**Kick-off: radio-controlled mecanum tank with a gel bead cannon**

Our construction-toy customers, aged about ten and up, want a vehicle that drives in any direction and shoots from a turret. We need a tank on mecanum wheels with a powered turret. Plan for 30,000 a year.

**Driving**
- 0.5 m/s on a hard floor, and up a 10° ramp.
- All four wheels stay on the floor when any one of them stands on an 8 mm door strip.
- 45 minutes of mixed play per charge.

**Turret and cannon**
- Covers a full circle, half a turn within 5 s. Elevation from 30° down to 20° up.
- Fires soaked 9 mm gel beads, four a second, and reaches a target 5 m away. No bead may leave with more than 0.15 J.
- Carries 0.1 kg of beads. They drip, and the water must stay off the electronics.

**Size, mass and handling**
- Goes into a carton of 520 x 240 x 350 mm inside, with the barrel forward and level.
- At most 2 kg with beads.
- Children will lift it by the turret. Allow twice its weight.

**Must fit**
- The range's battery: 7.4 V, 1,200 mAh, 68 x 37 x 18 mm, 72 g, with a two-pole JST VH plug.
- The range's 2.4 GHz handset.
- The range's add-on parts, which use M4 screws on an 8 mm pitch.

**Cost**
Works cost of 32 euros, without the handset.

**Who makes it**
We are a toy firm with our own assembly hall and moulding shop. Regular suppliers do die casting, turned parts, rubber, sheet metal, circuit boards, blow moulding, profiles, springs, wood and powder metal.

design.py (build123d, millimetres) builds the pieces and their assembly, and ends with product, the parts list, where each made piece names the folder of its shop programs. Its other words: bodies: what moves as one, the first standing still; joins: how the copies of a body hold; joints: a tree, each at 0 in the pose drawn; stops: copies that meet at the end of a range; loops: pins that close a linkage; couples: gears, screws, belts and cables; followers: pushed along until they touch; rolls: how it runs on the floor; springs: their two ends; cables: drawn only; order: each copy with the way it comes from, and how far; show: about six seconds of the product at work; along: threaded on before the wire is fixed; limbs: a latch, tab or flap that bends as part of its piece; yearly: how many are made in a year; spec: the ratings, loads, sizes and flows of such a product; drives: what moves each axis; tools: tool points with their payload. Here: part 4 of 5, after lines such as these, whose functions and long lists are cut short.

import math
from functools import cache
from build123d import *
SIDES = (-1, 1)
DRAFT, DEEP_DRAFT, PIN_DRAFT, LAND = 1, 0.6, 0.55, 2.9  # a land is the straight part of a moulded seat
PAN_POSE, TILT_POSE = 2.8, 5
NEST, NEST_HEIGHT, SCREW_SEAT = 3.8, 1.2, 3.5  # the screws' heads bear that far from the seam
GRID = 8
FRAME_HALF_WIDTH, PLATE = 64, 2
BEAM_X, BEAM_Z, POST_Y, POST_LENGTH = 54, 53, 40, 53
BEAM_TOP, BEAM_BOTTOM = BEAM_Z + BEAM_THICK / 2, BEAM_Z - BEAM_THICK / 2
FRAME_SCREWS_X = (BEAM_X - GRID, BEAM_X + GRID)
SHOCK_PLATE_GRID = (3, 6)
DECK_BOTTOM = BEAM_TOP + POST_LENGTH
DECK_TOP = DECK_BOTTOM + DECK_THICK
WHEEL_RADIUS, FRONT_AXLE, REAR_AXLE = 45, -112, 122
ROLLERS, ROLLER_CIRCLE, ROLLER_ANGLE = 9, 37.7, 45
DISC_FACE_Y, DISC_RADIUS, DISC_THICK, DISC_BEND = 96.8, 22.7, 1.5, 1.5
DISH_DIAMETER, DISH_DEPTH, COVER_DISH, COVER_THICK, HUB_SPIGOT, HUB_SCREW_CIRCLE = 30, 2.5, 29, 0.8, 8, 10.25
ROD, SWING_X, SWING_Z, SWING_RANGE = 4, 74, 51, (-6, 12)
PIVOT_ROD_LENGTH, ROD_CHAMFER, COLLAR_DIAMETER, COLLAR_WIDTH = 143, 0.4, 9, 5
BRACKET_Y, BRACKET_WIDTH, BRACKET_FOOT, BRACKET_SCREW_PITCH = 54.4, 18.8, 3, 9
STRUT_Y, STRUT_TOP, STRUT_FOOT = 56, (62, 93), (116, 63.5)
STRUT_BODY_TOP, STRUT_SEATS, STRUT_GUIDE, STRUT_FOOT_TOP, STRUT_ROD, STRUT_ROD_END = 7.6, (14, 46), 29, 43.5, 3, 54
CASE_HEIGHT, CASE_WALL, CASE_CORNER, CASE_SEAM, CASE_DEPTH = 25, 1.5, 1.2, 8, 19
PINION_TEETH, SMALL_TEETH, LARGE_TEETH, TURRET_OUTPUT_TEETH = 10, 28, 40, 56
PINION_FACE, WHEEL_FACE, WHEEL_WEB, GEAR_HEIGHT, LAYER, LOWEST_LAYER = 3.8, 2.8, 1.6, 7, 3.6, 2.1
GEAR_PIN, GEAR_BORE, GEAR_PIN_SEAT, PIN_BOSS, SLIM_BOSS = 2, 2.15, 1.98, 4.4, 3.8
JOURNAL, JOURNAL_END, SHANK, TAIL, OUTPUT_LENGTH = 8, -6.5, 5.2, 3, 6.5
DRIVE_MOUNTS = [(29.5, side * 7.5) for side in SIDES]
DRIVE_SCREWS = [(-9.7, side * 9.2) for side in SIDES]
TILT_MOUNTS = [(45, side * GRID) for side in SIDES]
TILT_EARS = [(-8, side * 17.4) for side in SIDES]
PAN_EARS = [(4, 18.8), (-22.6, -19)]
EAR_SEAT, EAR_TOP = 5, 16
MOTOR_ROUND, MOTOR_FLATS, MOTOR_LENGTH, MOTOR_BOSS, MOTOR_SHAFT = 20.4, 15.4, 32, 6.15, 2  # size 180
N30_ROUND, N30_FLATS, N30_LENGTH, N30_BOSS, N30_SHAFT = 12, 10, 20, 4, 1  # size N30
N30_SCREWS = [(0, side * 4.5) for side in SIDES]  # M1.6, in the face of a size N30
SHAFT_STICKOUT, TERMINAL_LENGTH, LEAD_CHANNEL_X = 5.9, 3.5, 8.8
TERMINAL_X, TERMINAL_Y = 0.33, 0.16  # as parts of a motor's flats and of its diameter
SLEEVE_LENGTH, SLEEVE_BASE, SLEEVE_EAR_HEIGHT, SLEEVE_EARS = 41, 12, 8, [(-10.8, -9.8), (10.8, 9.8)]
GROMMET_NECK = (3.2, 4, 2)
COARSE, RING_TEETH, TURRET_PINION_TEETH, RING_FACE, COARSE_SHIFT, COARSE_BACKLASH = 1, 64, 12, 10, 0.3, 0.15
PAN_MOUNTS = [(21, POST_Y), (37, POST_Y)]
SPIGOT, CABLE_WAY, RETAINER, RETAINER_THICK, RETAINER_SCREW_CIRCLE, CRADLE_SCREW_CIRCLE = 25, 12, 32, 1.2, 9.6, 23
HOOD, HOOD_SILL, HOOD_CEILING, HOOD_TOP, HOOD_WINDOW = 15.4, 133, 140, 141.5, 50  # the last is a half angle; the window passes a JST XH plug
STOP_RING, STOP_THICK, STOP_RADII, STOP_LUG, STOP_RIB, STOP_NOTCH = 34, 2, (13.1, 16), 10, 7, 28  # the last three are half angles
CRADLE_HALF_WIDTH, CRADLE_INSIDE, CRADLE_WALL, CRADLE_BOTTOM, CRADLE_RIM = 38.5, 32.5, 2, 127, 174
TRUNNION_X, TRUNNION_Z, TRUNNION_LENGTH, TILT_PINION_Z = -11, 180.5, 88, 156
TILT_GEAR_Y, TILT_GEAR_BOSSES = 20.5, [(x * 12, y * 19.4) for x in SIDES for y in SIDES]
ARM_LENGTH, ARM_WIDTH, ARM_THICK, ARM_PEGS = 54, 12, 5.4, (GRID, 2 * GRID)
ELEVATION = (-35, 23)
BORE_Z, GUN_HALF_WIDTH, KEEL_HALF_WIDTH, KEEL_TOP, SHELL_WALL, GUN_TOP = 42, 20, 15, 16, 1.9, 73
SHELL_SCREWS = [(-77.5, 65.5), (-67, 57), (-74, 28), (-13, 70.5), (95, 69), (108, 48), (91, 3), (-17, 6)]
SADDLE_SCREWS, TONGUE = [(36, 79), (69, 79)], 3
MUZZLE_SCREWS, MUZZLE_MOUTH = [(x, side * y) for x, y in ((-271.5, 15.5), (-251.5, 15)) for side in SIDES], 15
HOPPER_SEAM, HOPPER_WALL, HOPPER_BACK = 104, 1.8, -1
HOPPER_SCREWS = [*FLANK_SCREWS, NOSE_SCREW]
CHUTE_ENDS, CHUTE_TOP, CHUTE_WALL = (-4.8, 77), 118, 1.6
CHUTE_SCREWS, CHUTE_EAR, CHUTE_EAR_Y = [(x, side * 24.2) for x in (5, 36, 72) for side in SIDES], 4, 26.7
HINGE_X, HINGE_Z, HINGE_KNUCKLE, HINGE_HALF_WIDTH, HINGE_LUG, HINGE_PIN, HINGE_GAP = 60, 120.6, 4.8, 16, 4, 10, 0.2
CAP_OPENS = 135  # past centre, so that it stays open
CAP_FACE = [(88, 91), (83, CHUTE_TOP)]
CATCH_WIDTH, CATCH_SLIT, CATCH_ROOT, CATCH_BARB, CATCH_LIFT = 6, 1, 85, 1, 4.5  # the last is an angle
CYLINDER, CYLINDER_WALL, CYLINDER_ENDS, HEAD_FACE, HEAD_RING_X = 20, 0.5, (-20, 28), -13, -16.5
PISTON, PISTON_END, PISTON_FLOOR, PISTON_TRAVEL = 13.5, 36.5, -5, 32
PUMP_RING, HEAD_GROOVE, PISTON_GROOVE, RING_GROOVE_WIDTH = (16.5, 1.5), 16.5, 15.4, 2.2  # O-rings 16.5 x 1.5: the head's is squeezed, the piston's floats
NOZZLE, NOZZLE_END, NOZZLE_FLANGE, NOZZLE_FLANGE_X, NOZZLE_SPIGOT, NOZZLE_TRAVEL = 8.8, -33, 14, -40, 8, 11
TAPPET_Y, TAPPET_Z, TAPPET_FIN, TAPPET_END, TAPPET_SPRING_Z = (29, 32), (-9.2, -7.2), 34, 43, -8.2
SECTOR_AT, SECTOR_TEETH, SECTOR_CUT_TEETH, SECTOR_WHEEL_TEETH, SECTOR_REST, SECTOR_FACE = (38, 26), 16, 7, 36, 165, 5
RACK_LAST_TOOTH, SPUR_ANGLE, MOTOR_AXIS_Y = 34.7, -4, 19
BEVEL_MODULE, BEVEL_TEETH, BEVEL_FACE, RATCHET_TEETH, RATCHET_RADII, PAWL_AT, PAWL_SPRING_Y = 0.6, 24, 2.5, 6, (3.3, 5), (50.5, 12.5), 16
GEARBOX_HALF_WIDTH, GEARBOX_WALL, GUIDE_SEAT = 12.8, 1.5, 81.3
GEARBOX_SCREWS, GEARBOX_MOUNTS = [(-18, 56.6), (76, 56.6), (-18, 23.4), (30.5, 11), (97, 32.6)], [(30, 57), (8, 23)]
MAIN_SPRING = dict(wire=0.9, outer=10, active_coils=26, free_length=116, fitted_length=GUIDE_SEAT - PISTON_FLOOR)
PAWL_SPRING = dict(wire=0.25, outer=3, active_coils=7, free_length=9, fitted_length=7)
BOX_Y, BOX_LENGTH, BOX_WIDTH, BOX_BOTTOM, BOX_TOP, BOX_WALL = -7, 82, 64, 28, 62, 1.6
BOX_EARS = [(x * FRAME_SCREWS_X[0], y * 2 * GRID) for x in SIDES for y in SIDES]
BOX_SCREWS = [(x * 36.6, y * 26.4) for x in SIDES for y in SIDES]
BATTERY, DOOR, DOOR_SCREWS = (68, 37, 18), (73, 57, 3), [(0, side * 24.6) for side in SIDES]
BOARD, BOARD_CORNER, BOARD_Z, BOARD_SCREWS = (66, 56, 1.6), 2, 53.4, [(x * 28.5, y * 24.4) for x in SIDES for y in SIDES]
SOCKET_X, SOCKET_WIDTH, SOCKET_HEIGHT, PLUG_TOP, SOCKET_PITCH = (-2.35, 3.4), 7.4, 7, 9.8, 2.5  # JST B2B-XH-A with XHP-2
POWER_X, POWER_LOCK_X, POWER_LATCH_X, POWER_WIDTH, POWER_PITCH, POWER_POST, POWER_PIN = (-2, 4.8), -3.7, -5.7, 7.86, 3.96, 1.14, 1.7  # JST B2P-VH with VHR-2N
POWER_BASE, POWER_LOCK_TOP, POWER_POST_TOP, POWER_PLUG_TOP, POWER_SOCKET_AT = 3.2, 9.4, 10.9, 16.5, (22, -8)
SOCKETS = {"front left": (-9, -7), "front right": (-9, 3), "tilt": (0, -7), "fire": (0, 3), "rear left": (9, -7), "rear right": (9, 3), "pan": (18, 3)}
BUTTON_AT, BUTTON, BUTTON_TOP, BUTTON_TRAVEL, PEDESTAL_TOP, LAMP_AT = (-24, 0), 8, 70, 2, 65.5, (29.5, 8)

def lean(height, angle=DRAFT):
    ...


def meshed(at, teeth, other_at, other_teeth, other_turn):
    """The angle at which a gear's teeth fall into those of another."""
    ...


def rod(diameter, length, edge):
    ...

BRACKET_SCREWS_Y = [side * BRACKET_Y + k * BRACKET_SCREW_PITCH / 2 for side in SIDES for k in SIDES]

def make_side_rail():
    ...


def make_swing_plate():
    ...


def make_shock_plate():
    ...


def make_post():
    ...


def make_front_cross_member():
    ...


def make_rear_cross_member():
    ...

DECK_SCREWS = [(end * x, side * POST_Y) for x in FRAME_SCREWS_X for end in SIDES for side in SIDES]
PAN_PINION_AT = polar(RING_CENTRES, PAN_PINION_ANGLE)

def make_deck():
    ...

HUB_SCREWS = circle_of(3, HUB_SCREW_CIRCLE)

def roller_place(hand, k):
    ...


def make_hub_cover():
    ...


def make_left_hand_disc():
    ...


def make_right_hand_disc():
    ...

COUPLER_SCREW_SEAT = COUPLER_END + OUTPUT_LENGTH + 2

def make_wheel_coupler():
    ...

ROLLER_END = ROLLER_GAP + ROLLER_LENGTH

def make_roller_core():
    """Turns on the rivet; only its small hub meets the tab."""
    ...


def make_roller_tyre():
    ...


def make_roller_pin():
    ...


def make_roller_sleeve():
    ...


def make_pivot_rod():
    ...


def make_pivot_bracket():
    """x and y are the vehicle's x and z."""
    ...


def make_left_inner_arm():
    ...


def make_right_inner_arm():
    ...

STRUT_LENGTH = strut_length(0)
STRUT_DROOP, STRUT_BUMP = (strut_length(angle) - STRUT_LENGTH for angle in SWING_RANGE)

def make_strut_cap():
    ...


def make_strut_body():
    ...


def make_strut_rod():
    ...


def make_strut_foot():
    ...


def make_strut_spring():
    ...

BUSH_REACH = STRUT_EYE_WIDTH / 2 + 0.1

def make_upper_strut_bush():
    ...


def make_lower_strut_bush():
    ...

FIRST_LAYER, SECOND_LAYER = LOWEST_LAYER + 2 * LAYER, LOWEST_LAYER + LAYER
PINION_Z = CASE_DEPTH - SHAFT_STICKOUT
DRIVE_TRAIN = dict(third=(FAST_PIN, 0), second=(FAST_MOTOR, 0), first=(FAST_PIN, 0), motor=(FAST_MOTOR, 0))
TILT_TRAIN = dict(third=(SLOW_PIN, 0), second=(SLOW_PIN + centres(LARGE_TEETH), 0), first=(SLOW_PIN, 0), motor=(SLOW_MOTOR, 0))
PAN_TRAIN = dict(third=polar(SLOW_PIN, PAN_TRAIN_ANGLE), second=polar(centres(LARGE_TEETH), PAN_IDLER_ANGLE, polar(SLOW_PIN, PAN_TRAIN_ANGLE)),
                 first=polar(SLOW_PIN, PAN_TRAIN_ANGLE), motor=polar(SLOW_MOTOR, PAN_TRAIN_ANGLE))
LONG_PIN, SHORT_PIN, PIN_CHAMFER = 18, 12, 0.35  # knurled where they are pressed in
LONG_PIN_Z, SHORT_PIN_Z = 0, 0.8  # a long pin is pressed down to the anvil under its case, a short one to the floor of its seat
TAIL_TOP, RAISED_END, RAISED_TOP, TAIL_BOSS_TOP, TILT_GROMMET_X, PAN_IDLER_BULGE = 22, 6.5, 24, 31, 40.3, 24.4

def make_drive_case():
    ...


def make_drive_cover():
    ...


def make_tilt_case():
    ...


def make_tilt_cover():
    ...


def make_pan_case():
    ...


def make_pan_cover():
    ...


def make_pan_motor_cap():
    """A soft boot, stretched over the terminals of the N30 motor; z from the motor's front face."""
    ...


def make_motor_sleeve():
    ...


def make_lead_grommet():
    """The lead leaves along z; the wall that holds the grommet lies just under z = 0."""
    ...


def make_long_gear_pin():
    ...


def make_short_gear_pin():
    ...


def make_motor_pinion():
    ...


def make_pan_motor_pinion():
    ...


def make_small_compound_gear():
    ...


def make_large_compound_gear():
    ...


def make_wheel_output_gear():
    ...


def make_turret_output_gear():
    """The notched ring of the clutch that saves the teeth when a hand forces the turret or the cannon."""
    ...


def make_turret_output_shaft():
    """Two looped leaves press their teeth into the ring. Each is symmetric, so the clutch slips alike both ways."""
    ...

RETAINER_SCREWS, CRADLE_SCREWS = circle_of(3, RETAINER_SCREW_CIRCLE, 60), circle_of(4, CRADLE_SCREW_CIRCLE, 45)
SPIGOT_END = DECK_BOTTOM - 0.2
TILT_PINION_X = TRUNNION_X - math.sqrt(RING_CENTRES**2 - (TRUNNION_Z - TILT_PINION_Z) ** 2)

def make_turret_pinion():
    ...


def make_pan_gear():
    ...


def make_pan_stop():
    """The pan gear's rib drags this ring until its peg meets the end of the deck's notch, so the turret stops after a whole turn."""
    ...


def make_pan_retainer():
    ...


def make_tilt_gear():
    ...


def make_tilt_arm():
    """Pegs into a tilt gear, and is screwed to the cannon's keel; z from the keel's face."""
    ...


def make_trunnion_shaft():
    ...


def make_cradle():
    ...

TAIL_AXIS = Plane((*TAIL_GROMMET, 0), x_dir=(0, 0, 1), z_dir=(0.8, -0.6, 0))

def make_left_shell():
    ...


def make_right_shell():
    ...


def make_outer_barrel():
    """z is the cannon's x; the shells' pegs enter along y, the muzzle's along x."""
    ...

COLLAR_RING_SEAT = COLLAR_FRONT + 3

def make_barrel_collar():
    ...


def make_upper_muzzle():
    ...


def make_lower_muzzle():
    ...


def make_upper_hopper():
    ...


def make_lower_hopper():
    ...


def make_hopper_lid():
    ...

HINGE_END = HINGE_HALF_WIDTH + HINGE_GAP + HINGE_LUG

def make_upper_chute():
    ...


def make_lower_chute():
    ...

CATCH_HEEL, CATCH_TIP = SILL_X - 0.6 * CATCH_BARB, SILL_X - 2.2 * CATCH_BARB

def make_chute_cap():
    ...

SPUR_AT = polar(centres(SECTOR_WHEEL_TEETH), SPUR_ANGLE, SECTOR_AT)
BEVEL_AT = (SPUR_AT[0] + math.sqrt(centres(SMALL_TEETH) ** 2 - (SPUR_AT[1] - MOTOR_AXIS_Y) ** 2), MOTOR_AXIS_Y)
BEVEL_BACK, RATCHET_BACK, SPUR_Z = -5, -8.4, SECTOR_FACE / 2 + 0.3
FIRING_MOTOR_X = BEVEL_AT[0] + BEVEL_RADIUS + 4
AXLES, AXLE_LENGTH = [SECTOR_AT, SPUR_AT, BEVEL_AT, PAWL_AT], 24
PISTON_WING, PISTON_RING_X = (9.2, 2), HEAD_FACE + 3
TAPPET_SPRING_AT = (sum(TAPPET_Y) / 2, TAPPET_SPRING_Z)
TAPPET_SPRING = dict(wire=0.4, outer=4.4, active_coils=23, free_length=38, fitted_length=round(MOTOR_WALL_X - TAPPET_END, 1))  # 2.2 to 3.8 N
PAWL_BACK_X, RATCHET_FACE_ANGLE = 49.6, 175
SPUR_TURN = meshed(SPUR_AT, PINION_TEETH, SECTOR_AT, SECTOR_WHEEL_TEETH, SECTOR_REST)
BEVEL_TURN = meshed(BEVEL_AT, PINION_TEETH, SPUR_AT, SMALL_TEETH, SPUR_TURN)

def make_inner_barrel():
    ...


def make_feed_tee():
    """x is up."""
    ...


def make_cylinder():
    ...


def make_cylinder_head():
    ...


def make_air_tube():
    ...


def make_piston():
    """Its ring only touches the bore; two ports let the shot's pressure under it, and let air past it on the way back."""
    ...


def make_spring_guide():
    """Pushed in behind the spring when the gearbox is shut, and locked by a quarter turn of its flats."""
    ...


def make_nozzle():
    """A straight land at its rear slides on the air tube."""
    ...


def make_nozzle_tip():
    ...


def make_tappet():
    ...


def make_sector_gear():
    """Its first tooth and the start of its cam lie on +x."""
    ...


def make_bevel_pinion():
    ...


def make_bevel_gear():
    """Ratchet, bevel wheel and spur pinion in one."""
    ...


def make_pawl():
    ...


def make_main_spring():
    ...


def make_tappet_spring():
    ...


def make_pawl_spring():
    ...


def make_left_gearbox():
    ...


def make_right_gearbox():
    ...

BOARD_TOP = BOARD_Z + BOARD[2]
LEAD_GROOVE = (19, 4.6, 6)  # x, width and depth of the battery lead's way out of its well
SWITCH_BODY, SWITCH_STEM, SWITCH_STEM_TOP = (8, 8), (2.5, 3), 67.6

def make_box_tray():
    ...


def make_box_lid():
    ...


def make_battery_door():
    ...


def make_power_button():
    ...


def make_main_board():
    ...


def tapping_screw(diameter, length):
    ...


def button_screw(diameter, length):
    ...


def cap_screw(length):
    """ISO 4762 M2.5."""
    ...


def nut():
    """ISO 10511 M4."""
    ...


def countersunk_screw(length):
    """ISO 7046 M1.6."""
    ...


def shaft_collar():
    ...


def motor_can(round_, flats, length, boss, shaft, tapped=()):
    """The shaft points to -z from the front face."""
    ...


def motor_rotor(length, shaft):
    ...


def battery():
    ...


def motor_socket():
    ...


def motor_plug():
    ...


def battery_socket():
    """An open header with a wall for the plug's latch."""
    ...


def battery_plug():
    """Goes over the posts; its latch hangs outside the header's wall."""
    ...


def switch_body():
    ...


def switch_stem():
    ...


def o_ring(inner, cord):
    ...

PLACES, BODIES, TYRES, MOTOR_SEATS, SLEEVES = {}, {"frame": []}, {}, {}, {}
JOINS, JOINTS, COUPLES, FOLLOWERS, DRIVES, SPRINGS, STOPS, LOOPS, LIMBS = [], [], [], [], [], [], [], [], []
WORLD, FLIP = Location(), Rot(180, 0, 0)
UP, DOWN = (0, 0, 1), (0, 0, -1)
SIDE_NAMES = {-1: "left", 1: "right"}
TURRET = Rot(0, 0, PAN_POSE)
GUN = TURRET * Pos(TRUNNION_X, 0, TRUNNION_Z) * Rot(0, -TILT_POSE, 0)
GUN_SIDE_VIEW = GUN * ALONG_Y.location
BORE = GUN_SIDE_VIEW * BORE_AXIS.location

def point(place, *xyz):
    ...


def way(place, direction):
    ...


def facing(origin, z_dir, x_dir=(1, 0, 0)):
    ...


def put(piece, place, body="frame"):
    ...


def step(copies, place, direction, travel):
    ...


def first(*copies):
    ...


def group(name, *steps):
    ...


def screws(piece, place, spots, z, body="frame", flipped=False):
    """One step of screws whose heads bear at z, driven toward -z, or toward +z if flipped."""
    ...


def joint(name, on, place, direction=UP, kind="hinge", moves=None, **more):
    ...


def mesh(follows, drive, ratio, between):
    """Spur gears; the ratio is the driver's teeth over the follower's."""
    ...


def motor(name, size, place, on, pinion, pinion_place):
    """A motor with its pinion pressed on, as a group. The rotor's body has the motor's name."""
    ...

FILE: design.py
def gearmotor(name, kind, place, on, output, turn):
    """The steps that build a gearmotor whose output gear belongs to the joint named output; also the motor's two parts."""
    train, slow = {"Drive": DRIVE_TRAIN, "Tilt": TILT_TRAIN, "Pan": PAN_TRAIN}[kind], kind != "Drive"
    case, cover = put(f"{kind} case", place, on), put(f"{kind} cover", place, on)
    long_pin = put("Long gear pin", place * Pos(*train["first"], LONG_PIN_Z), on)
    short_pin = put("Short gear pin", place * Pos(*train["second"], SHORT_PIN_Z), on)
    JOINS.extend([[long_pin, case, "press"], [short_pin, case, "press"]])
    outputs = [put(piece, place * Rot(0, 0, turn), output) for piece in (("Turret output gear", "Turret output shaft") if slow else ("Wheel output gear",))]
    steps = [first(case), step([long_pin, short_pin], place, UP, 20), *(step(copy, place, UP, 30) for copy in outputs)]
    last = (output, outputs[0], (0, 0), TURRET_OUTPUT_TEETH if slow else LARGE_TEETH, turn)
    small, large = ("Small compound gear", SMALL_TEETH), ("Large compound gear", LARGE_TEETH)
    for stage, z, (piece, teeth) in (("third", LOWEST_LAYER, large if slow else small), ("second", SECOND_LAYER, large if slow else small), ("first", FIRST_LAYER, small)):
        at, angle = train[stage], meshed(train[stage], PINION_TEETH, *last[2:])
        body = joint(f"{name} {stage} gear", on, place * Pos(*at, z + GEAR_HEIGHT / 2))
        copy = put(piece, place * Pos(*at, z) * Rot(0, 0, angle), body)
        mesh(body, last[0], last[3] / PINION_TEETH, [copy, last[1]])
        steps.append(step(copy, place, UP, 20))
        last = (body, copy, at, teeth, angle)
    seat = place * Pos(*train["motor"], CASE_DEPTH) * Rot(0, 0, 180 * (kind == "Pan"))
    MOTOR_SEATS[name] = seat
    rotor = joint(f"{name} rotor", on, seat)
    pinion_place = place * Pos(*train["motor"], PINION_Z) * Rot(0, 0, meshed(train["motor"], PINION_TEETH, *last[2:]))
    built, parts, pinion = motor(rotor, "N30" if kind == "Pan" else "180", seat, on, "Pan motor pinion" if kind == "Pan" else "Motor pinion", pinion_place)
    mesh(rotor, last[0], SMALL_TEETH / PINION_TEETH, [pinion, last[1]])
    if kind == "Tilt":
        grommet = put("Lead grommet", place * facing((TILT_GROMMET_X, CASE_HEIGHT / 2 + 0.05, CASE_SEAM + GROMMET_NECK[1] / 2 + 0.02), (0, 1, 0)), on)
        steps.append(step(grommet, place, UP, 20))
    if kind == "Pan":
        cap = put("Pan motor cap", seat, on)
        JOINS.append([cap, parts[0], "press"])
        steps += [group("pan cover", first(cover), step(parts, place, UP, 25), screws("Pan motor screw", seat, N30_SCREWS, -CASE_WALL, on, True), step(pinion, place, DOWN, 15)),
                  step("@pan cover", place, UP, 25), screws("Screw 2.2x9.5", place, PAN_EARS, EAR_SEAT, on, True), step(cap, place, UP, 15)]
    else:
        closing = screws("Screw 2.2x9.5", place, TILT_EARS, EAR_SEAT, on, True) if slow else screws("Screw 2.2x16", place, DRIVE_SCREWS, 0, on, True)
        SLEEVES[name] = put("Motor sleeve", seat, on)
        steps += [step(cover, place, UP, 25), closing, built, step(f"@{rotor}", place, UP, 25), step(SLEEVES[name], place, UP, 45),
                  screws("Screw 2.2x16", seat, SLEEVE_EARS, SLEEVE_EAR_HEIGHT, on)]
    return steps, parts


# Ratings at the joints. Both motor sizes run free at 14,000 rpm on 7.4 V and give 5 mN m for each ampere over their idle current.
MOTOR_RPM, TORQUE_PER_AMPERE, IDLE_CURRENT, MESH_EFFICIENCY = 14000, 0.005, {"180": 0.12, "N30": 0.04}, 0.9
DRIVE_RATIO = SMALL_TEETH**3 * LARGE_TEETH / PINION_TEETH**4
TURRET_RATIO = SMALL_TEETH * LARGE_TEETH**2 * TURRET_OUTPUT_TEETH / PINION_TEETH**4 * RING_TEETH / TURRET_PINION_TEETH
FIRING_RATIO = BEVEL_TEETH * SMALL_TEETH * SECTOR_WHEEL_TEETH / PINION_TEETH**3


def drive(name, parts, ratio, meshes, running, peak, duty=1.0):
    """running and peak are the motor's currents; duty is the most that the controller gives it."""
    torque = lambda current: round((current - IDLE_CURRENT[parts[0].split()[0]]) * TORQUE_PER_AMPERE * ratio * MESH_EFFICIENCY**meshes, 2)
    DRIVES.append({"joint": name, "by": parts, "rated": torque(running), "peak": torque(peak), "speed": round(6 * MOTOR_RPM * duty / ratio), "brake": False})


WHEEL_PHASES = {(-1, -1): -5, (-1, 1): -10, (1, -1): 2, (1, 1): -4}
WHEEL_STEPS = []


def wheel(end, side):
    """end: -1 front, 1 rear. Gives the steps that build and place its gearmotor, and those that screw it on."""
    name, on = f"{'rear' if end > 0 else 'front'} {SIDE_NAMES[side]}", f"{SIDE_NAMES[side]} swing" if end > 0 else "frame"
    case = facing((REAR_AXLE if end > 0 else FRONT_AXLE, side * FRAME_HALF_WIDTH, WHEEL_RADIUS), (0, -side, 0), (-end, 0, 0))
    turn, hand = 90 * end * side + WHEEL_PHASES[end, side], end * side
    hub = case * Rot(0, 0, turn) * Pos(0, 0, FRAME_HALF_WIDTH - DISC_FACE_Y) * FLIP
    body = joint(f"{name} wheel", on, Pos(point(case, 0, 0, 0)), (0, -1, 0))
    steps, parts = gearmotor(name, "Drive", case, on, body, turn)
    drive(body, parts, DRIVE_RATIO, 4, 0.5, 1.25)
    build, TYRES[body] = [first(put("Right hand disc" if hand > 0 else "Left hand disc", hub, body))], []
    for k in range(ROLLERS):
        place, rivet = hub * roller_place(hand, k), []
        for letter, half, piece in (("a", place, "Roller pin"), ("b", place * FLIP, "Roller sleeve")):
            roller = joint(f"{name} roller {k + 1}{letter}", body, half * Pos(0, 0, ROLLER_END / 2))
            core, tyre = put("Roller core", half, roller), put("Roller tyre", half, roller)
            rivet.append(put(piece, half, body))
            JOINS.append([tyre, core, "overmould"])
            TYRES[body].append(tyre)
            build += [group(roller, first(core), step(tyre, half, UP, 15), step(rivet[-1], half, UP, 20)), step(f"@{roller}", half, UP, 8)]
        JOINS.append([*rivet, "press"])
    build += [step(put("Wheel coupler", hub, body), hub, DOWN, 30), step(put("Hub cover", hub * Pos(0, 0, COVER_THICK), body), hub, UP, 10),
              screws("Hub screw", hub, HUB_SCREWS, COVER_THICK - DISH_DEPTH, body)]
    WHEEL_STEPS.extend([group(body, *build), step(f"@{body}", hub, UP, 30), screws("Screw 2.2x9.5", hub, [(0, 0)], COUPLER_SCREW_SEAT, body)])
    return group(f"{name} gearmotor", *steps), screws("Screw 2.2x16", case, DRIVE_MOUNTS, -PLATE, on, True)


def frame_steps():
    rear = Pos(BEAM_X, FRAME_HALF_WIDTH, BEAM_Z) * Rot(90, 0, 0)
    front = Pos(-BEAM_X, FRAME_HALF_WIDTH, BEAM_Z) * Rot(0, 180, 0) * Rot(90, 0, 0)
    steps = [first(put("Rear cross member", rear)), step(put("Front cross member", front), WORLD, (-1, 0, 0), 20)]
    for side in SIDES:
        outside, rail_y = facing((0, side * FRAME_HALF_WIDTH, 0), (0, side, 0)), side * (FRAME_HALF_WIDTH + PLATE / 2) + PLATE / 2
        holes = lambda end: [(end * x, -side * BEAM_Z) for x in FRAME_SCREWS_X]
        shock_at = (BEAM_X, rail_y + side * PLATE, BEAM_Z + (SHOCK_PLATE_GRID[1] - 1) * GRID / 2)
        rail, (built, fixing) = put("Side rail", facing((FRONT_AXLE, rail_y, WHEEL_RADIUS), (0, -1, 0))), wheel(-1, side)
        steps += [group(f"{SIDE_NAMES[side]} side", first(rail), built, step(f"@{built['group']}", outside, DOWN, 20), fixing),
                  step(f"@{SIDE_NAMES[side]} side", outside, UP, 65), screws("Screw M4x10", outside, holes(-1), PLATE),
                  step(put("Shock plate", facing(shock_at, (0, -1, 0))), outside, UP, 20), screws("Screw M4x12", outside, holes(1), 2 * PLATE)]
    return steps


def post_steps():
    posts = [put("Post", Pos(end * BEAM_X, side * POST_Y, BEAM_TOP) * Rot(0, 0, 90 - 90 * side)) for end in SIDES for side in SIDES]
    return [step(posts, WORLD, UP, 20), screws("Screw M4x16", WORLD, DECK_SCREWS, BEAM_BOTTOM, flipped=True)]


def collar(place, body="frame"):
    """A shaft collar and the step that sets it; its screw lies on the place's +x."""
    ring = put("Shaft collar", place, body)
    screw = put("Collar screw", place * Pos(ROD / 2 + 4, 0, 0) * Rot(0, 90, 0), body)
    return ring, step(screw, place, (1, 0, 0), 10)


def strut_steps(side, swing):
    name, axis = f"{SIDE_NAMES[side]} strut", Vector(STRUT_FOOT[0] - STRUT_TOP[0], 0, STRUT_FOOT[1] - STRUT_TOP[1])
    place = facing((STRUT_TOP[0], side * STRUT_Y, STRUT_TOP[1]), axis, Vector(0, 1, 0).cross(axis))
    upper = joint(name, "frame", place, (0, 1, 0), range=[-7, 4])
    lower = joint(f"{name} rod", upper, place * Pos(0, 0, STRUT_GUIDE), kind="slide", range=[round(STRUT_BUMP, 2), round(STRUT_DROOP, 2)])
    cap, body, spring = put("Strut cap", place, upper), put("Strut body", place, upper), put("Strut spring", place * Pos(0, 0, STRUT_SEATS[0]), upper)
    shaft, foot = put("Strut rod", place, lower), put("Strut foot", place, lower)
    JOINS.extend([[body, cap, "glue"], [shaft, foot, "press"]])
    SPRINGS.append({"copy": spring, "from": [upper, point(place, 0, 0, STRUT_SEATS[0])], "to": [lower, point(place, 0, 0, STRUT_SEATS[1])]})
    STOPS.extend([{"joint": lower, "at": round(STRUT_BUMP, 2), "between": [foot, body]}, {"joint": lower, "at": round(STRUT_DROOP, 2), "between": [shaft, body]}])
    LOOPS.append({"between": [lower, swing], "at": point(place, 0, 0, STRUT_LENGTH), "axis": [0, 1, 0]})
    build = [first(body), step(shaft, place, DOWN, 50), step(cap, place, DOWN, 12), step(spring, place, UP, 45), step(foot, place, UP, 15)]
    steps = []
    for (x, z), bush, on, plate_y in ((STRUT_TOP, "Upper strut bush", "frame", FRAME_HALF_WIDTH + PLATE), (STRUT_FOOT, "Lower strut bush", swing, FRAME_HALF_WIDTH)):
        eye = facing((x, side * STRUT_Y, z), (0, side, 0))
        build.append(step(put(bush, eye, on), eye, UP, 10))
        steps += [screws("Screw M4x20", eye, [(0, 0)], plate_y + PLATE - STRUT_Y, on), step(put("Lock nut M4", eye * Pos(0, 0, -BUSH_REACH) * FLIP, on), eye, DOWN, 10)]
    return [group(name, *build), step(f"@{name}", WORLD, UP, 30), *steps]


def swing_steps():
    """The rear axle is threaded onto its rod from both ends; the rod lines the brackets up while they are screwed on."""
    pivot = facing((SWING_X, 0, SWING_Z), (0, -1, 0))
    middle = facing((REAR_AXLE - DRIVE_TRAIN["motor"][0], 0, WHEEL_RADIUS), (0, -1, 0))
    axle, settings, struts = [first(put("Pivot rod", pivot * Pos(0, 0, -PIVOT_ROD_LENGTH / 2)))], [], []
    for side, name in SIDE_NAMES.items():
        swing = joint(f"{name} swing", "frame", pivot * Pos(0, 0, -side * FRAME_HALF_WIDTH / 2), range=list(SWING_RANGE))
        built, fixing = wheel(1, side)
        plate = put("Swing plate", facing((REAR_AXLE, side * (FRAME_HALF_WIDTH + PLATE / 2) - PLATE / 2, WHEEL_RADIUS), (0, 1, 0), (-1, 0, 0)), swing)
        arm, bracket = put(f"{name.title()} inner arm", middle, swing), put("Pivot bracket", facing((0, side * BRACKET_Y, 0), (0, -1, 0)))
        inner, inner_screw = collar(pivot * Pos(0, 0, -side * (BRACKET_Y - BRACKET_WIDTH / 2 - COLLAR_WIDTH / 2 - 0.05)) * Rot(0, 0, 35))
        outer, outer_screw = collar(pivot * Pos(0, 0, -side * (FRAME_HALF_WIDTH + PLATE + COLLAR_WIDTH / 2 + 0.2)) * Rot(0, 0, -100))
        JOINS.append([arm, SLEEVES[f"rear {name}"], "glue"])
        thread = lambda copy, travel: step(copy, WORLD, (0, side, 0), travel)
        axle += [thread(arm, 75), thread(inner, 35), thread(bracket, 30), group(swing, first(plate), built, step(f"@{built['group']}", WORLD, (0, -side, 0), 20), fixing),
                 thread(f"@{swing}", 70), thread(outer, 10), outer_screw]
        settings.append(inner_screw)
        struts += strut_steps(side, swing)
    return [group("rear axle", *axle), step("@rear axle", WORLD, DOWN, 40),
            screws("Screw M3x8", WORLD, [(BEAM_X, y) for y in BRACKET_SCREWS_Y], BEAM_BOTTOM - BRACKET_FOOT, flipped=True), *settings, *struts]


BOX = Pos(0, BOX_Y, 0)


def box_steps():
    board = put("Main board", BOX * Pos(0, 0, BOARD_Z))
    sockets = [put("Battery socket", BOX * Pos(*POWER_SOCKET_AT, BOARD_TOP)), *(put("Motor socket", BOX * Pos(*at, BOARD_TOP)) for at in SOCKETS.values())]
    switch = BOX * Pos(*BUTTON_AT, BOARD_TOP)
    button = joint("power button", "frame", switch * Pos(0, 0, SWITCH_BODY[1]), kind="slide", range=[-BUTTON_TRAVEL, 0])
    body, stem, cap = put("Switch body", switch), put("Switch stem", switch, button), put("Power button", BOX * Pos(*BUTTON_AT), button)
    JOINTS[-1]["holds_by"] = [body, stem]
    JOINS.extend([*([part, board, "solder"] for part in [*sockets, body]), [cap, stem, "press"]])
    return [group("box", first(put("Box tray", BOX)), group("board", first(board), step(sockets, BOX, UP, 10), step([body, stem], BOX, UP, 10)), step("@board", BOX, UP, 20),
                  screws("Screw 2.2x9.5", BOX, BOARD_SCREWS, BOARD_TOP), step(put("Box lid", BOX), BOX, UP, 25), screws("Screw 2.2x9.5", BOX, BOX_SCREWS, BEAM_BOTTOM - SCREW_SEAT, flipped=True),
                  step(cap, BOX, UP, 10)), step("@box", BOX, DOWN, 50), screws("Box screw", BOX, BOX_EARS, BEAM_TOP)]


def last_steps():
    plugs = [put("Battery plug", BOX * Pos(*POWER_SOCKET_AT, BOARD_TOP)), *(put("Motor plug", BOX * Pos(*at, BOARD_TOP)) for at in SOCKETS.values())]
    JOINS.extend([name, name.replace("plug", "socket"), "press"] for name in plugs)  # the plugs latch in their sockets
    return [step(put("Battery", BOX * Pos(0, 0, BOX_BOTTOM)), BOX, DOWN, 25), step(put("Battery door", BOX), BOX, DOWN, 10),
            screws("Screw 2.2x6.5", BOX, DOOR_SCREWS, BOX_BOTTOM - 1.2, flipped=True), step(plugs, BOX, UP, 12)]


def turret_drive(kind, place, on, ring_at, ring_turn):
    """A pan or tilt gearmotor with its pinion, as a group; also the pinion."""
    name, turn = kind.lower(), meshed((0, 0), TURRET_PINION_TEETH, ring_at, RING_TEETH, ring_turn)
    output = joint(f"{name} output", on, place)
    steps, parts = gearmotor(name, kind, place, on, output, turn)
    end = place * Rot(0, 0, turn) * Pos(0, 0, JOURNAL_END) * FLIP
    pinion = put("Turret pinion", end, output)
    drive(name, parts, TURRET_RATIO, 5, *((0.14, 0.24, 0.9) if kind == "Pan" else (0.27, 0.32, 0.4)))
    return group(f"{name} gearmotor", *steps, step(pinion, end, UP, 10), screws("Screw 2.2x9.5", end, [(0, 0)], OUTPUT_LENGTH + 1.4, output)), pinion


PAN_CASE = Pos(*PAN_PINION_AT, DECK_BOTTOM) * FLIP
TILT_CASE = TURRET * facing((TILT_PINION_X, -CRADLE_HALF_WIDTH, TILT_PINION_Z), (0, -1, 0))


def deck_steps():
    joint("pan", "frame", Pos(0, 0, DECK_TOP), moves="turret", range=[-180 - PAN_POSE, 180 - PAN_POSE])
    built, pinion = turret_drive("Pan", PAN_CASE, "frame", (-PAN_PINION_AT[0], PAN_PINION_AT[1]), -PAN_POSE)
    ring, under = put("Pan gear", TURRET, "turret"), SPIGOT_END - RETAINER_THICK
    mesh("pan output", "pan", RING_TEETH / TURRET_PINION_TEETH, [pinion, ring])
    deck, drag = put("Deck", Pos(0, 0, DECK_BOTTOM)), [side * (STOP_NOTCH - STOP_LUG) for side in SIDES]
    stop = put("Pan stop", Pos(0, 0, DECK_TOP), joint("pan stop", "frame", Pos(0, 0, DECK_TOP), range=drag))
    FOLLOWERS.append({"joint": "pan stop", "between": [stop, ring], "pushed": True})
    STOPS.extend({"joint": "pan stop", "at": angle, "between": [stop, deck]} for angle in drag)
    return [group("deck", first(deck), built, step("@pan gearmotor", WORLD, DOWN, 25), screws("Pan drive screw", WORLD, PAN_MOUNTS, DECK_TOP),
                  step(stop, WORLD, UP, 10), step(ring, WORLD, UP, 20), step(put("Pan retainer", TURRET * Pos(0, 0, under), "turret"), WORLD, DOWN, 10),
                  screws("Screw 2.2x9.5", TURRET, RETAINER_SCREWS, under, "turret", True)),
            step("@deck", WORLD, UP, 60), screws("Screw M4x16", WORLD, DECK_SCREWS, DECK_TOP)]


FIRING_MOTOR = GUN_SIDE_VIEW * facing((FIRING_MOTOR_X, MOTOR_AXIS_Y, 0), (1, 0, 0), (0, -1, 0))


def firing_unit():
    view, back, forward = GUN_SIDE_VIEW, UP, DOWN
    right, left = put("Right gearbox", view, "gun"), put("Left gearbox", view, "gun")
    axles = [put("Gearbox axle", view * Pos(*at, -AXLE_LENGTH / 2), "gun") for at in AXLES]
    sector = put("Sector gear", view * Pos(*SECTOR_AT) * Rot(0, 0, SECTOR_REST), joint("fire", "gun", view * Pos(*SECTOR_AT), DOWN, moves="fire"))
    spur = put("Small compound gear", view * Pos(*SPUR_AT, SPUR_Z) * Rot(0, 0, SPUR_TURN), joint("firing spur", "gun", view * Pos(*SPUR_AT, SPUR_Z + 3)))
    bevel = put("Bevel gear", view * Pos(*BEVEL_AT) * Rot(0, 0, BEVEL_TURN), joint("firing bevel", "gun", view * Pos(*BEVEL_AT)))
    ratio = BEVEL_TEETH / PINION_TEETH
    pinion_place = view * facing((*BEVEL_AT, 0), (-1, 0, 0), DOWN) * Rot(0, 0, -ratio * (BEVEL_TURN - 180 / BEVEL_TEETH))
    built, parts, pinion = motor(joint("firing rotor", "gun", FIRING_MOTOR, DOWN), "180", FIRING_MOTOR, "gun", "Bevel pinion", pinion_place)
    mesh("firing spur", "fire", SECTOR_WHEEL_TEETH / PINION_TEETH, [spur, sector])
    mesh("firing bevel", "firing spur", SMALL_TEETH / PINION_TEETH, [bevel, spur])
    COUPLES.append({"follows": "firing rotor", "drive": "firing bevel", "ratio": -ratio, "between": [pinion, bevel]})
    drive("fire", parts, FIRING_RATIO, 3, 1.5, 2.9, 0.75)  # about five shots a second; the spring takes 0.08 N m on average and 0.16 at full draw
    piston = put("Piston", view, joint("piston", "gun", BORE * Pos(0, 0, HEAD_FACE), kind="slide", range=[0, PISTON_TRAVEL]))
    ring, seal = put("Pump ring", BORE * Pos(0, 0, PISTON_RING_X), "piston"), put("Pump ring", BORE * Pos(0, 0, HEAD_RING_X), "gun")
    tappet = put("Tappet", view, joint("tappet", "gun", BORE * Pos(0, 0, NOZZLE_END), kind="slide", range=[0, NOZZLE_TRAVEL]))
    nozzle, tip = put("Nozzle", BORE, "tappet"), put("Nozzle tip", BORE, "tappet")
    pawl = put("Pawl", view, joint("pawl", "gun", view * Pos(*PAWL_AT, RATCHET_BACK + 1.5), range=[0, 18]))
    cylinder, head, pipe, guide = (put(piece, BORE, "gun") for piece in ("Cylinder", "Cylinder head", "Air tube", "Spring guide"))
    along = lambda x, y, z: view * facing((x, y, z), (1, 0, 0), (0, 1, 0))
    seats = [("Main spring", MAIN_SPRING, along(PISTON_FLOOR, BORE_Z, 0), "piston", "gun"), ("Tappet spring", TAPPET_SPRING, along(TAPPET_END, *TAPPET_SPRING_AT), "tappet", "gun"),
             ("Pawl spring", PAWL_SPRING, along(PAWL_BACK_X - PAWL_SPRING["fitted_length"], PAWL_SPRING_Y, RATCHET_BACK + 1.5), "gun", "pawl")]
    springs = [put(piece, place, "gun") for piece, _, place, _, _ in seats]
    SPRINGS.extend({"copy": copy, "from": [a, point(place, 0, 0, 0)], "to": [b, point(place, 0, 0, size["fitted_length"])]} for copy, (_, size, place, a, b) in zip(springs, seats))
    JOINS.extend([[pipe, head, "glue"], [tip, nozzle, "press"], *([axle, right, "press"] for axle in axles)])
    STOPS.extend([{"joint": "piston", "at": 0, "between": [piston, head]}, {"joint": "piston", "at": PISTON_TRAVEL, "between": [piston, right]},
                  {"joint": "tappet", "at": NOZZLE_TRAVEL, "between": [nozzle, head]}])
    pump = group("pump", first(head), step(pipe, BORE, forward, 10), step(seal, BORE, back, 10), step(cylinder, BORE, back, 20),
                 group("piston", first(piston), step(ring, BORE, forward, 10)), step("@piston", BORE, back, 50), step(nozzle, BORE, forward, 20), step(tip, BORE, forward, 10))
    lay = lambda copies: step(copies, view, UP, 30)
    FOLLOWERS.extend({"joint": name, "between": pair, "toward": -1} for name, pair in (("piston", [piston, sector]), ("tappet", [tappet, sector]), ("pawl", [pawl, bevel])))
    return group("firing unit", first(right), lay(axles), group("tappet", first(tappet), step(springs[1], BORE, back, 15)), lay("@tappet"), lay(pawl), lay(springs[2]), pump, lay("@pump"),
                 lay(sector), lay(bevel), built, lay("@firing rotor"), lay(spur), lay(left), screws("Screw 2.2x9.5", view, GEARBOX_SCREWS, SCREW_SEAT, "gun"),
                 step(springs[0], BORE, back, 95), {**step(guide, BORE, back, 50), "turn": {"at": point(BORE, 0, 0, GUIDE_SEAT), "axis": way(BORE, back), "angle": 90}})


def hopper_group():
    hinge = GUN * facing((HINGE_X, 0, HINGE_Z), (0, -1, 0))
    upper, lid, top, trough = (put(piece, GUN, "gun") for piece in ("Upper hopper", "Hopper lid", "Upper chute", "Lower chute"))
    cap = put("Chute cap", GUN, joint("chute cap", "gun", hinge, range=[0, CAP_OPENS]))
    pins = {put("Hinge pin", end * Pos(0, 0, HINGE_END - HINGE_PIN), "gun"): end for end in (hinge, hinge * FLIP)}
    low = CAP_FACE[0][1]
    LIMBS.append({"name": "cap catch", "of": cap, "box": [[CATCH_TIP - 0.5, -(CATCH_WIDTH + CATCH_SLIT) / 2, low - 2], [CATCH_ROOT, (CATCH_WIDTH + CATCH_SLIT) / 2, low + 3]],
                  "at": point(GUN, CATCH_ROOT, 0, low + CHUTE_WALL / 2), "axis": way(GUN, (0, 1, 0)), "range": [0, CATCH_LIFT]})
    JOINTS[-1].update(after={"cap catch": CATCH_LIFT}, holds_by=[cap, trough])
    JOINS.extend([[lid, upper, "snap"], *([pin, top, "press"] for pin in pins)])
    STOPS.extend({"joint": "chute cap", "at": angle, "between": [cap, top]} for angle in (0, CAP_OPENS))
    chute = group("chute", first(trough), step(top, GUN, UP, 20), screws("Screw 2.2x9.5", GUN, CHUTE_SCREWS, HOPPER_SEAM - SCREW_SEAT, "gun", True),
                  step(cap, GUN, UP, 35), *(step(pin, end, UP, 18) for pin, end in pins.items()))
    return group("hopper", first(put("Lower hopper", GUN, "gun")), chute, step("@chute", GUN, UP, 35), step(upper, GUN, UP, 30),
                 screws("Screw 2.2x9.5", GUN, HOPPER_SCREWS, HOPPER_SEAM - SCREW_SEAT, "gun", True), step(lid, GUN, UP, 15))

def turret_steps():
    view, trunnion = GUN_SIDE_VIEW, TURRET * facing((TRUNNION_X, 0, TRUNNION_Z), (0, -1, 0))
    joint("tilt", "turret", trunnion, DOWN, moves="gun", range=[angle + TILT_POSE for angle in ELEVATION])
    built, pinion = turret_drive("Tilt", TILT_CASE, "turret", (TRUNNION_X - TILT_PINION_X, TRUNNION_Z - TILT_PINION_Z), TILT_POSE)
    wall = lambda at: CRADLE_INSIDE - CRADLE_HALF_WIDTH + lean(TILT_PINION_Z + at[1] - CRADLE_BOTTOM - CRADLE_WALL, DEEP_DRAFT) - 0.01
    cradle = group("cradle", first(put("Cradle", TURRET, "turret")), built, step("@tilt gearmotor", TILT_CASE, UP, 25),
                   *(screws("Screw 2.2x19", TILT_CASE, [at], wall(at), "turret", True) for at in TILT_MOUNTS))
    unit = firing_unit()
    tee, inner, outer, ferrule = (put(piece, BORE, "gun") for piece in ("Feed tee", "Inner barrel", "Outer barrel", "Barrel collar"))
    ferrule_ring = put("Collar ring", BORE * Pos(0, 0, COLLAR_RING_SEAT + 0.75), "gun")
    JOINS.extend([[inner, tee, "glue"], [ferrule_ring, outer, "press"], [ferrule, ferrule_ring, "press"]])  # the squeezed ring holds by friction
    STOPS.append({"joint": "tappet", "at": 0, "between": ["Nozzle tip-1", tee]})
    muzzle, lay = GUN * Pos(0, 0, BORE_Z), lambda copies: step(copies, view, DOWN, 35)
    grommet = put("Lead grommet", view * TAIL_AXIS.location * Rot(0, 0, 90), "gun")
    works = group("works", unit, first("@firing unit"), group("breech", first(tee), step(inner, BORE, DOWN, 20)), step("@breech", BORE, DOWN, 20))
    onto_peg = {"put": [outer], "path": [way(view, (0, 0, -2.2)), way(BORE, (0, 0, -70))]}
    gun = [first(put("Left shell", view, "gun")), works, lay("@works"), screws("Screw 2.2x9.5", view, GEARBOX_MOUNTS, 0, "gun", True), onto_peg, lay(grommet), lay(put("Right shell", view, "gun")),
           screws("Screw 2.2x9.5", view, SHELL_SCREWS, -SCREW_SEAT, "gun", True), step(ferrule_ring, BORE, DOWN, 170), step(ferrule, BORE, DOWN, 185),
           step(put("Lower muzzle", muzzle, "gun"), GUN, DOWN, 20), step(put("Upper muzzle", muzzle, "gun"), GUN, UP, 20), screws("Screw 2.2x9.5", muzzle, MUZZLE_SCREWS, SCREW_SEAT, "gun"),
           hopper_group(), step("@hopper", GUN, UP, 25), screws("Screw 2.2x16", view, SADDLE_SCREWS, -4, "gun", True)]
    for flank_ in (view, view * FLIP):
        arm, ring = put("Tilt arm", flank_ * Pos(0, 0, KEEL_HALF_WIDTH), "gun"), put("Tilt gear", flank_ * Pos(0, 0, TILT_GEAR_Y), "gun")
        JOINS.append([arm, ring, "press"])  # a push fit: the pegs drive, and the cradle's wall keeps the gear on them
        gun += [step(arm, flank_, UP, 10), screws("Screw 2.9x13", flank_, [(ARM_LENGTH, 0)], KEEL_HALF_WIDTH + 3, "gun"), step(ring, flank_, UP, 10)]
    mesh("tilt output", "tilt", RING_TEETH / TURRET_PINION_TEETH, [pinion, "Tilt gear-1"])
    shaft = put("Trunnion shaft", trunnion * Pos(0, 0, -TRUNNION_LENGTH / 2), "turret")
    collars = [collar(trunnion * Pos(0, 0, side * (CRADLE_HALF_WIDTH + COLLAR_WIDTH / 2 + 0.05)) * Rot(0, 0, 60 * side), "turret") for side in SIDES]
    out_of_mesh = way(TURRET, (0.1 * (TRUNNION_X - TILT_PINION_X), 0, 0.1 * (TRUNNION_Z - TILT_PINION_Z)))
    return [cradle, step("@cradle", WORLD, UP, 20), screws("Screw 2.9x9.5", TURRET, CRADLE_SCREWS, CRADLE_BOTTOM + CRADLE_WALL, "turret"),
            group("cannon", *gun), {"put": ["@cannon"], "path": [out_of_mesh, [0, 0, 60]]}, step(shaft, trunnion, DOWN, 90),
            *(step(ring, trunnion, (0, 0, side), 10) for side, (ring, _) in zip(SIDES, collars)), *(setting for _, setting in collars)]


ORDER = [*frame_steps(), *swing_steps(), *post_steps(), *box_steps(), *deck_steps(), *turret_steps(), *WHEEL_STEPS, *last_steps()]


# Leads

CORE, POWER_CORE = 1.1, 1.6  # 24 and 20 AWG


def via(body, place, *points, across=(0, 0, 0)):
    """Points on a lead's middle line. across: from there to one core, where a plug, a grommet or two terminals set it."""
    return [(body, Vector(point(place, *at)), Vector(way(place, across))) for at in points]


def lead(*legs, core=CORE):
    """Two cores that lie side by side."""
    stops, cores, side = [stop for leg in legs for stop in leg], ([], []), None
    for k, (body, at, across) in enumerate(stops):
        near = [place for _, place, _ in stops[max(k - 1, 0):k + 2]]
        heading = sum(((b - a).normalized() for a, b in zip(near, near[1:])), Vector()).normalized()
        side = (side - heading * side.dot(heading)).normalized() * (core / 2 + 0.05) if k else across
        if across.length:
            side = across * math.copysign(1, across.dot(side))
        for through, sign in zip(cores, SIDES):
            through.append([body, [round(v, 2) for v in at + side * sign], [round(v, 3) for v in heading]])
    return [{"d": core, "finish": "black rubber", "through": through} for through in cores]


def from_plug(at, height=PLUG_TOP, pitch=SOCKET_PITCH):
    top = BOARD_TOP + height
    return via("frame", BOX, (*at, top), (*at, top + 4), across=(0, pitch / 2, 0))


def to_terminals(body, seat, round_, flats, length, *before):
    """A lead's end on a motor's two tags; before: points in the motor's x and z, from the tags."""
    x, z = TERMINAL_X * flats + 0.2, length + TERMINAL_LENGTH / 2
    return via(body, seat, *((x + dx, 0, z + dz) for dx, dz in (*before, (0, 0))), across=(0, TERMINAL_Y * round_, 0))


SIZE_180, SIZE_N30 = (MOTOR_ROUND, MOTOR_FLATS, MOTOR_LENGTH), (N30_ROUND, N30_FLATS, N30_LENGTH)
WHEEL_ROUTES = {"front left": [(-13, -20, 79), (-24, -43, 69), (-34, -47, 49), (-48, -36, 41), (-64, -17, 43)],
                "front right": [(-13, 6, 80), (-23, 30, 69), (-33, 37, 49), (-48, 30, 41), (-64, 16, 43)],
                "rear left": [(13, -20, 80), (25, -43, 70), (35, -47, 49), (48, -36, 41), (68, -18, 41)],
                "rear right": [(9, 6, 77), (11, 27, 67), (26, 37, 51), (48, 30, 41), (68, 17, 41)]}


def wheel_lead(name):
    body = f"{name.split()[1]} swing" if "rear" in name else "frame"
    return lead(from_plug(SOCKETS[name]), via("frame", WORLD, *WHEEL_ROUTES[name]), to_terminals(body, MOTOR_SEATS[name], *SIZE_180, (12, 0), (6, 0)))


def through_spigot(name, side):
    """From its plug up through the pan bearing, with slack for half a turn each way, and out of the hood in a drip loop."""
    return [*from_plug(SOCKETS[name]), *via("frame", WORLD, (-5, side * 4 - 2, 86)),
            *via("turret", TURRET, (0, side * 1.6, SPIGOT_END - 6), (0, side * 1.6, CRADLE_BOTTOM + 4), across=(CORE / 2 + 0.05, 0, 0)),
            *via("turret", TURRET, (HOOD / 2 - 1, side * 1.6, HOOD_SILL + 2.8), (19, side * 5, HOOD_SILL - 0.5))]


def tilt_lead():
    grommet = [(TILT_GROMMET_X, CASE_HEIGHT / 2 + y, CASE_SEAM + GROMMET_NECK[1] / 2) for y in (5, -3)]
    channel = LEAD_CHANNEL_X - TERMINAL_X * MOTOR_FLATS - 0.2
    return lead(through_spigot("tilt", -1), via("turret", TURRET, (30, -14, 146), (50, -17, 163), (66, -26, 180), (69, -32, 204), (48, -41, 223), (18, -46, 214), (3, -48, 192)),
                via("turret", TILT_CASE, *grommet, across=(0, 0, CORE / 2 + 0.05)), via("turret", TILT_CASE, (TILT_GROMMET_X + 0.7, 3, 13.6)),
                to_terminals("turret", MOTOR_SEATS["tilt"], *SIZE_180, (channel + 1.2, -MOTOR_LENGTH - 5), (channel, -MOTOR_LENGTH - 1), (channel, -5)))


def firing_lead():
    return lead(through_spigot("fire", 1), via("turret", TURRET, (30, 19, 146), (41, 27, 170), (44, 28, 192)), via("gun", GUN, (70, 26, 30), (92, 24, 38), (115, 20, 33), (127, 8, 14), (123, 1, 2)),
                via("gun", GUN_SIDE_VIEW * TAIL_AXIS.location, (0, 0, 4), (0, 0, -3), across=(CORE / 2 + 0.05, 0, 0)),
                via("gun", FIRING_MOTOR, (TERMINAL_X * MOTOR_FLATS + 0.2, 0, MOTOR_LENGTH + TERMINAL_LENGTH - 0.5), across=(0, TERMINAL_Y * MOTOR_ROUND, 0)))


def battery_lead():
    x, z = LEAD_GROOVE[0], BOX_BOTTOM + LEAD_GROOVE[2] - 2.5
    return lead(from_plug(POWER_SOCKET_AT, POWER_PLUG_TOP, POWER_PITCH), via("frame", BOX, (x + 2.5, -18, 82), (x + 1, -32, 69), (x, -38, 42)),
                via("frame", BOX, (x, -BOX_WIDTH / 2, z), (x, -BATTERY[1] / 2, z), across=(POWER_CORE / 2 + 0.05, 0, 0)), core=POWER_CORE)


# Supply: battery 7.4 V 1.2 Ah, through its lead to J1, a 7 A fuse and Q1, which the power button switches: it cuts all drives.
# Rails: 7.4 V for the motors (1.6 A on average, 9 A for a moment); 3.3 V 0.4 A from U2 for the radio controller U1, whose firmware is loaded through the pads TP1 to TP6.
# Front wheels: bridge U3 to J2 and J3; rear wheels: U4 to J6 and J7; each is limited to 1.25 A and has one wheel lead.
# Tilt: U5 to J4, limited to 0.32 A, tilt lead. Pan: U5 to J8, limited to 0.24 A, pan lead.
# Firing: Q2 to J5, firing lead; 1 A on average, and 2.9 A stalled (75% of 7.4 V on 1.9 ohm of motor, leads and pack), behind a resettable 1.5 A fuse that a jam trips.
# The controller stops the motors when the link is lost; the pack's own protection cuts off a flat battery. There are no brakes, encoders or sensors.
CABLES = [*battery_lead(), *(core for name in WHEEL_ROUTES for core in wheel_lead(name)), *tilt_lead(), *firing_lead(),
          *lead(from_plug(SOCKETS["pan"]), via("frame", WORLD, (14, 6, 82), (7, 23, 82), (10, 32, 75)), to_terminals("frame", MOTOR_SEATS["pan"], *SIZE_N30, (7, 0.7), (3, 0.5)))]


def copies(piece, shape):
    return [place * shape for place in PLACES[piece]]


if __name__ == "__main__":
    assembly = Compound(children=[
        *copies("Side rail", make_side_rail()),  # Side rail
        *copies("Swing plate", make_swing_plate()),  # Swing plate
        *copies("Shock plate", make_shock_plate()),  # Shock plate
        *copies("Front cross member", make_front_cross_member()),  # Front cross member
        *copies("Rear cross member", make_rear_cross_member()),  # Rear cross member
        *copies("Post", make_post()),  # Post
        *copies("Deck", make_deck()),  # Deck
        *copies("Left hand disc", make_left_hand_disc()),  # Left hand disc
        *copies("Right hand disc", make_right_hand_disc()),  # Right hand disc
        *copies("Hub cover", make_hub_cover()),  # Hub cover
        *copies("Wheel coupler", make_wheel_coupler()),  # Wheel coupler
        *copies("Roller core", make_roller_core()),  # Roller core
        *copies("Roller tyre", make_roller_tyre()),  # Roller tyre
        *copies("Roller pin", make_roller_pin()),  # Roller pin
        *copies("Roller sleeve", make_roller_sleeve()),  # Roller sleeve
        *copies("Pivot rod", make_pivot_rod()),  # Pivot rod
        *copies("Pivot bracket", make_pivot_bracket()),  # Pivot bracket
        *copies("Left inner arm", make_left_inner_arm()),  # Left inner arm
        *copies("Right inner arm", make_right_inner_arm()),  # Right inner arm
        *copies("Strut cap", make_strut_cap()),  # Strut cap
        *copies("Strut body", make_strut_body()),  # Strut body
        *copies("Strut rod", make_strut_rod()),  # Strut rod
        *copies("Strut foot", make_strut_foot()),  # Strut foot
        *copies("Strut spring", make_strut_spring()),  # Strut spring
        *copies("Upper strut bush", make_upper_strut_bush()),  # Upper strut bush
        *copies("Lower strut bush", make_lower_strut_bush()),  # Lower strut bush
        *copies("Drive case", make_drive_case()),  # Drive case
        *copies("Drive cover", make_drive_cover()),  # Drive cover
        *copies("Motor sleeve", make_motor_sleeve()),  # Motor sleeve
        *copies("Tilt case", make_tilt_case()),  # Tilt case
        *copies("Tilt cover", make_tilt_cover()),  # Tilt cover
        *copies("Pan case", make_pan_case()),  # Pan case
        *copies("Pan cover", make_pan_cover()),  # Pan cover
        *copies("Pan motor cap", make_pan_motor_cap()),  # Pan motor cap
        *copies("Lead grommet", make_lead_grommet()),  # Lead grommet
        *copies("Long gear pin", make_long_gear_pin()),  # Long gear pin
        *copies("Short gear pin", make_short_gear_pin()),  # Short gear pin
        *copies("Motor pinion", make_motor_pinion()),  # Motor pinion
        *copies("Pan motor pinion", make_pan_motor_pinion()),  # Pan motor pinion
        *copies("Small compound gear", make_small_compound_gear()),  # Small compound gear
        *copies("Large compound gear", make_large_compound_gear()),  # Large compound gear
        *copies("Wheel output gear", make_wheel_output_gear()),  # Wheel output gear
        *copies("Turret output gear", make_turret_output_gear()),  # Turret output gear
        *copies("Turret output shaft", make_turret_output_shaft()),  # Turret output shaft
        *copies("Turret pinion", make_turret_pinion()),  # Turret pinion
        *copies("Pan gear", make_pan_gear()),  # Pan gear
        *copies("Pan stop", make_pan_stop()),  # Pan stop
        *copies("Pan retainer", make_pan_retainer()),  # Pan retainer
        *copies("Cradle", make_cradle()),  # Cradle
        *copies("Tilt gear", make_tilt_gear()),  # Tilt gear
        *copies("Tilt arm", make_tilt_arm()),  # Tilt arm
        *copies("Trunnion shaft", make_trunnion_shaft()),  # Trunnion shaft
        *copies("Left shell", make_left_shell()),  # Left shell
        *copies("Right shell", make_right_shell()),  # Right shell
        *copies("Outer barrel", make_outer_barrel()),  # Outer barrel
        *copies("Barrel collar", make_barrel_collar()),  # Barrel collar
        *copies("Upper muzzle", make_upper_muzzle()),  # Upper muzzle
        *copies("Lower muzzle", make_lower_muzzle()),  # Lower muzzle
        *copies("Upper hopper", make_upper_hopper()),  # Upper hopper
        *copies("Lower hopper", make_lower_hopper()),  # Lower hopper
        *copies("Hopper lid", make_hopper_lid()),  # Hopper lid
        *copies("Upper chute", make_upper_chute()),  # Upper chute
        *copies("Lower chute", make_lower_chute()),  # Lower chute
        *copies("Chute cap", make_chute_cap()),  # Chute cap
        *copies("Left gearbox", make_left_gearbox()),  # Left gearbox
        *copies("Right gearbox", make_right_gearbox()),  # Right gearbox
        *copies("Bevel pinion", make_bevel_pinion()),  # Bevel pinion
        *copies("Bevel gear", make_bevel_gear()),  # Bevel gear
        *copies("Sector gear", make_sector_gear()),  # Sector gear
        *copies("Pawl", make_pawl()),  # Pawl
        *copies("Piston", make_piston()),  # Piston
        *copies("Cylinder", make_cylinder()),  # Cylinder
        *copies("Cylinder head", make_cylinder_head()),  # Cylinder head
        *copies("Air tube", make_air_tube()),  # Air tube
        *copies("Spring guide", make_spring_guide()),  # Spring guide
        *copies("Nozzle", make_nozzle()),  # Nozzle
        *copies("Nozzle tip", make_nozzle_tip()),  # Nozzle tip
        *copies("Tappet", make_tappet()),  # Tappet
        *copies("Feed tee", make_feed_tee()),  # Feed tee
        *copies("Inner barrel", make_inner_barrel()),  # Inner barrel
        *copies("Main spring", make_main_spring()),  # Main spring
        *copies("Tappet spring", make_tappet_spring()),  # Tappet spring
        *copies("Pawl spring", make_pawl_spring()),  # Pawl spring
        *copies("Box tray", make_box_tray()),  # Box tray
        *copies("Box lid", make_box_lid()),  # Box lid
        *copies("Battery door", make_battery_door()),  # Battery door
        *copies("Power button", make_power_button()),  # Power button
        *copies("Main board", make_main_board()),  # Main board
        *copies("180 motor can", motor_can(MOTOR_ROUND, MOTOR_FLATS, MOTOR_LENGTH, MOTOR_BOSS, MOTOR_SHAFT)),  # 180 motor can
        *copies("180 motor rotor", motor_rotor(MOTOR_LENGTH, MOTOR_SHAFT)),  # 180 motor rotor
        *copies("N30 motor can", motor_can(N30_ROUND, N30_FLATS, N30_LENGTH, N30_BOSS, N30_SHAFT, N30_SCREWS)),  # N30 motor can
        *copies("N30 motor rotor", motor_rotor(N30_LENGTH, N30_SHAFT)),  # N30 motor rotor
        *copies("Battery", battery()),  # Battery
        *copies("Battery socket", battery_socket()),  # Battery socket
        *copies("Battery plug", battery_plug()),  # Battery plug
        *copies("Motor socket", motor_socket()),  # Motor socket
        *copies("Motor plug", motor_plug()),  # Motor plug
        *copies("Switch body", switch_body()),  # Switch body
        *copies("Switch stem", switch_stem()),  # Switch stem
        *copies("Pump ring", o_ring(*PUMP_RING)),  # Pump ring
        *copies("Collar ring", o_ring(20, 1.5)),  # Collar ring
        *copies("Shaft collar", shaft_collar()),  # Shaft collar
        *copies("Collar screw", cap_screw(4)),  # Collar screw
        *copies("Hub screw", cap_screw(8)),  # Hub screw
        *copies("Pan drive screw", button_screw(4, 14)),  # Pan drive screw
        *copies("Box screw", button_screw(3, 16)),  # Box screw
        *copies("Pan motor screw", countersunk_screw(3)),  # Pan motor screw
        *copies("Gearbox axle", rod(GEAR_PIN, AXLE_LENGTH, PIN_CHAMFER)),  # Gearbox axle
        *copies("Hinge pin", rod(GEAR_PIN, HINGE_PIN, PIN_CHAMFER)),  # Hinge pin
        *copies("Screw M3x8", button_screw(3, 8)),  # Screw M3x8
        *copies("Screw M4x10", button_screw(4, 10)),  # Screw M4x10
        *copies("Screw M4x12", button_screw(4, 12)),  # Screw M4x12
        *copies("Screw M4x16", button_screw(4, 16)),  # Screw M4x16
        *copies("Screw M4x20", button_screw(4, 20)),  # Screw M4x20
        *copies("Lock nut M4", nut()),  # Lock nut M4
        *copies("Screw 2.2x6.5", tapping_screw(2.2, 6.5)),  # Screw 2.2x6.5
        *copies("Screw 2.2x9.5", tapping_screw(2.2, 9.5)),  # Screw 2.2x9.5
        *copies("Screw 2.2x16", tapping_screw(2.2, 16)),  # Screw 2.2x16
        *copies("Screw 2.2x19", tapping_screw(2.2, 19)),  # Screw 2.2x19
        *copies("Screw 2.9x9.5", tapping_screw(2.9, 9.5)),  # Screw 2.9x9.5
        *copies("Screw 2.9x13", tapping_screw(2.9, 13)),  # Screw 2.9x13
    ])
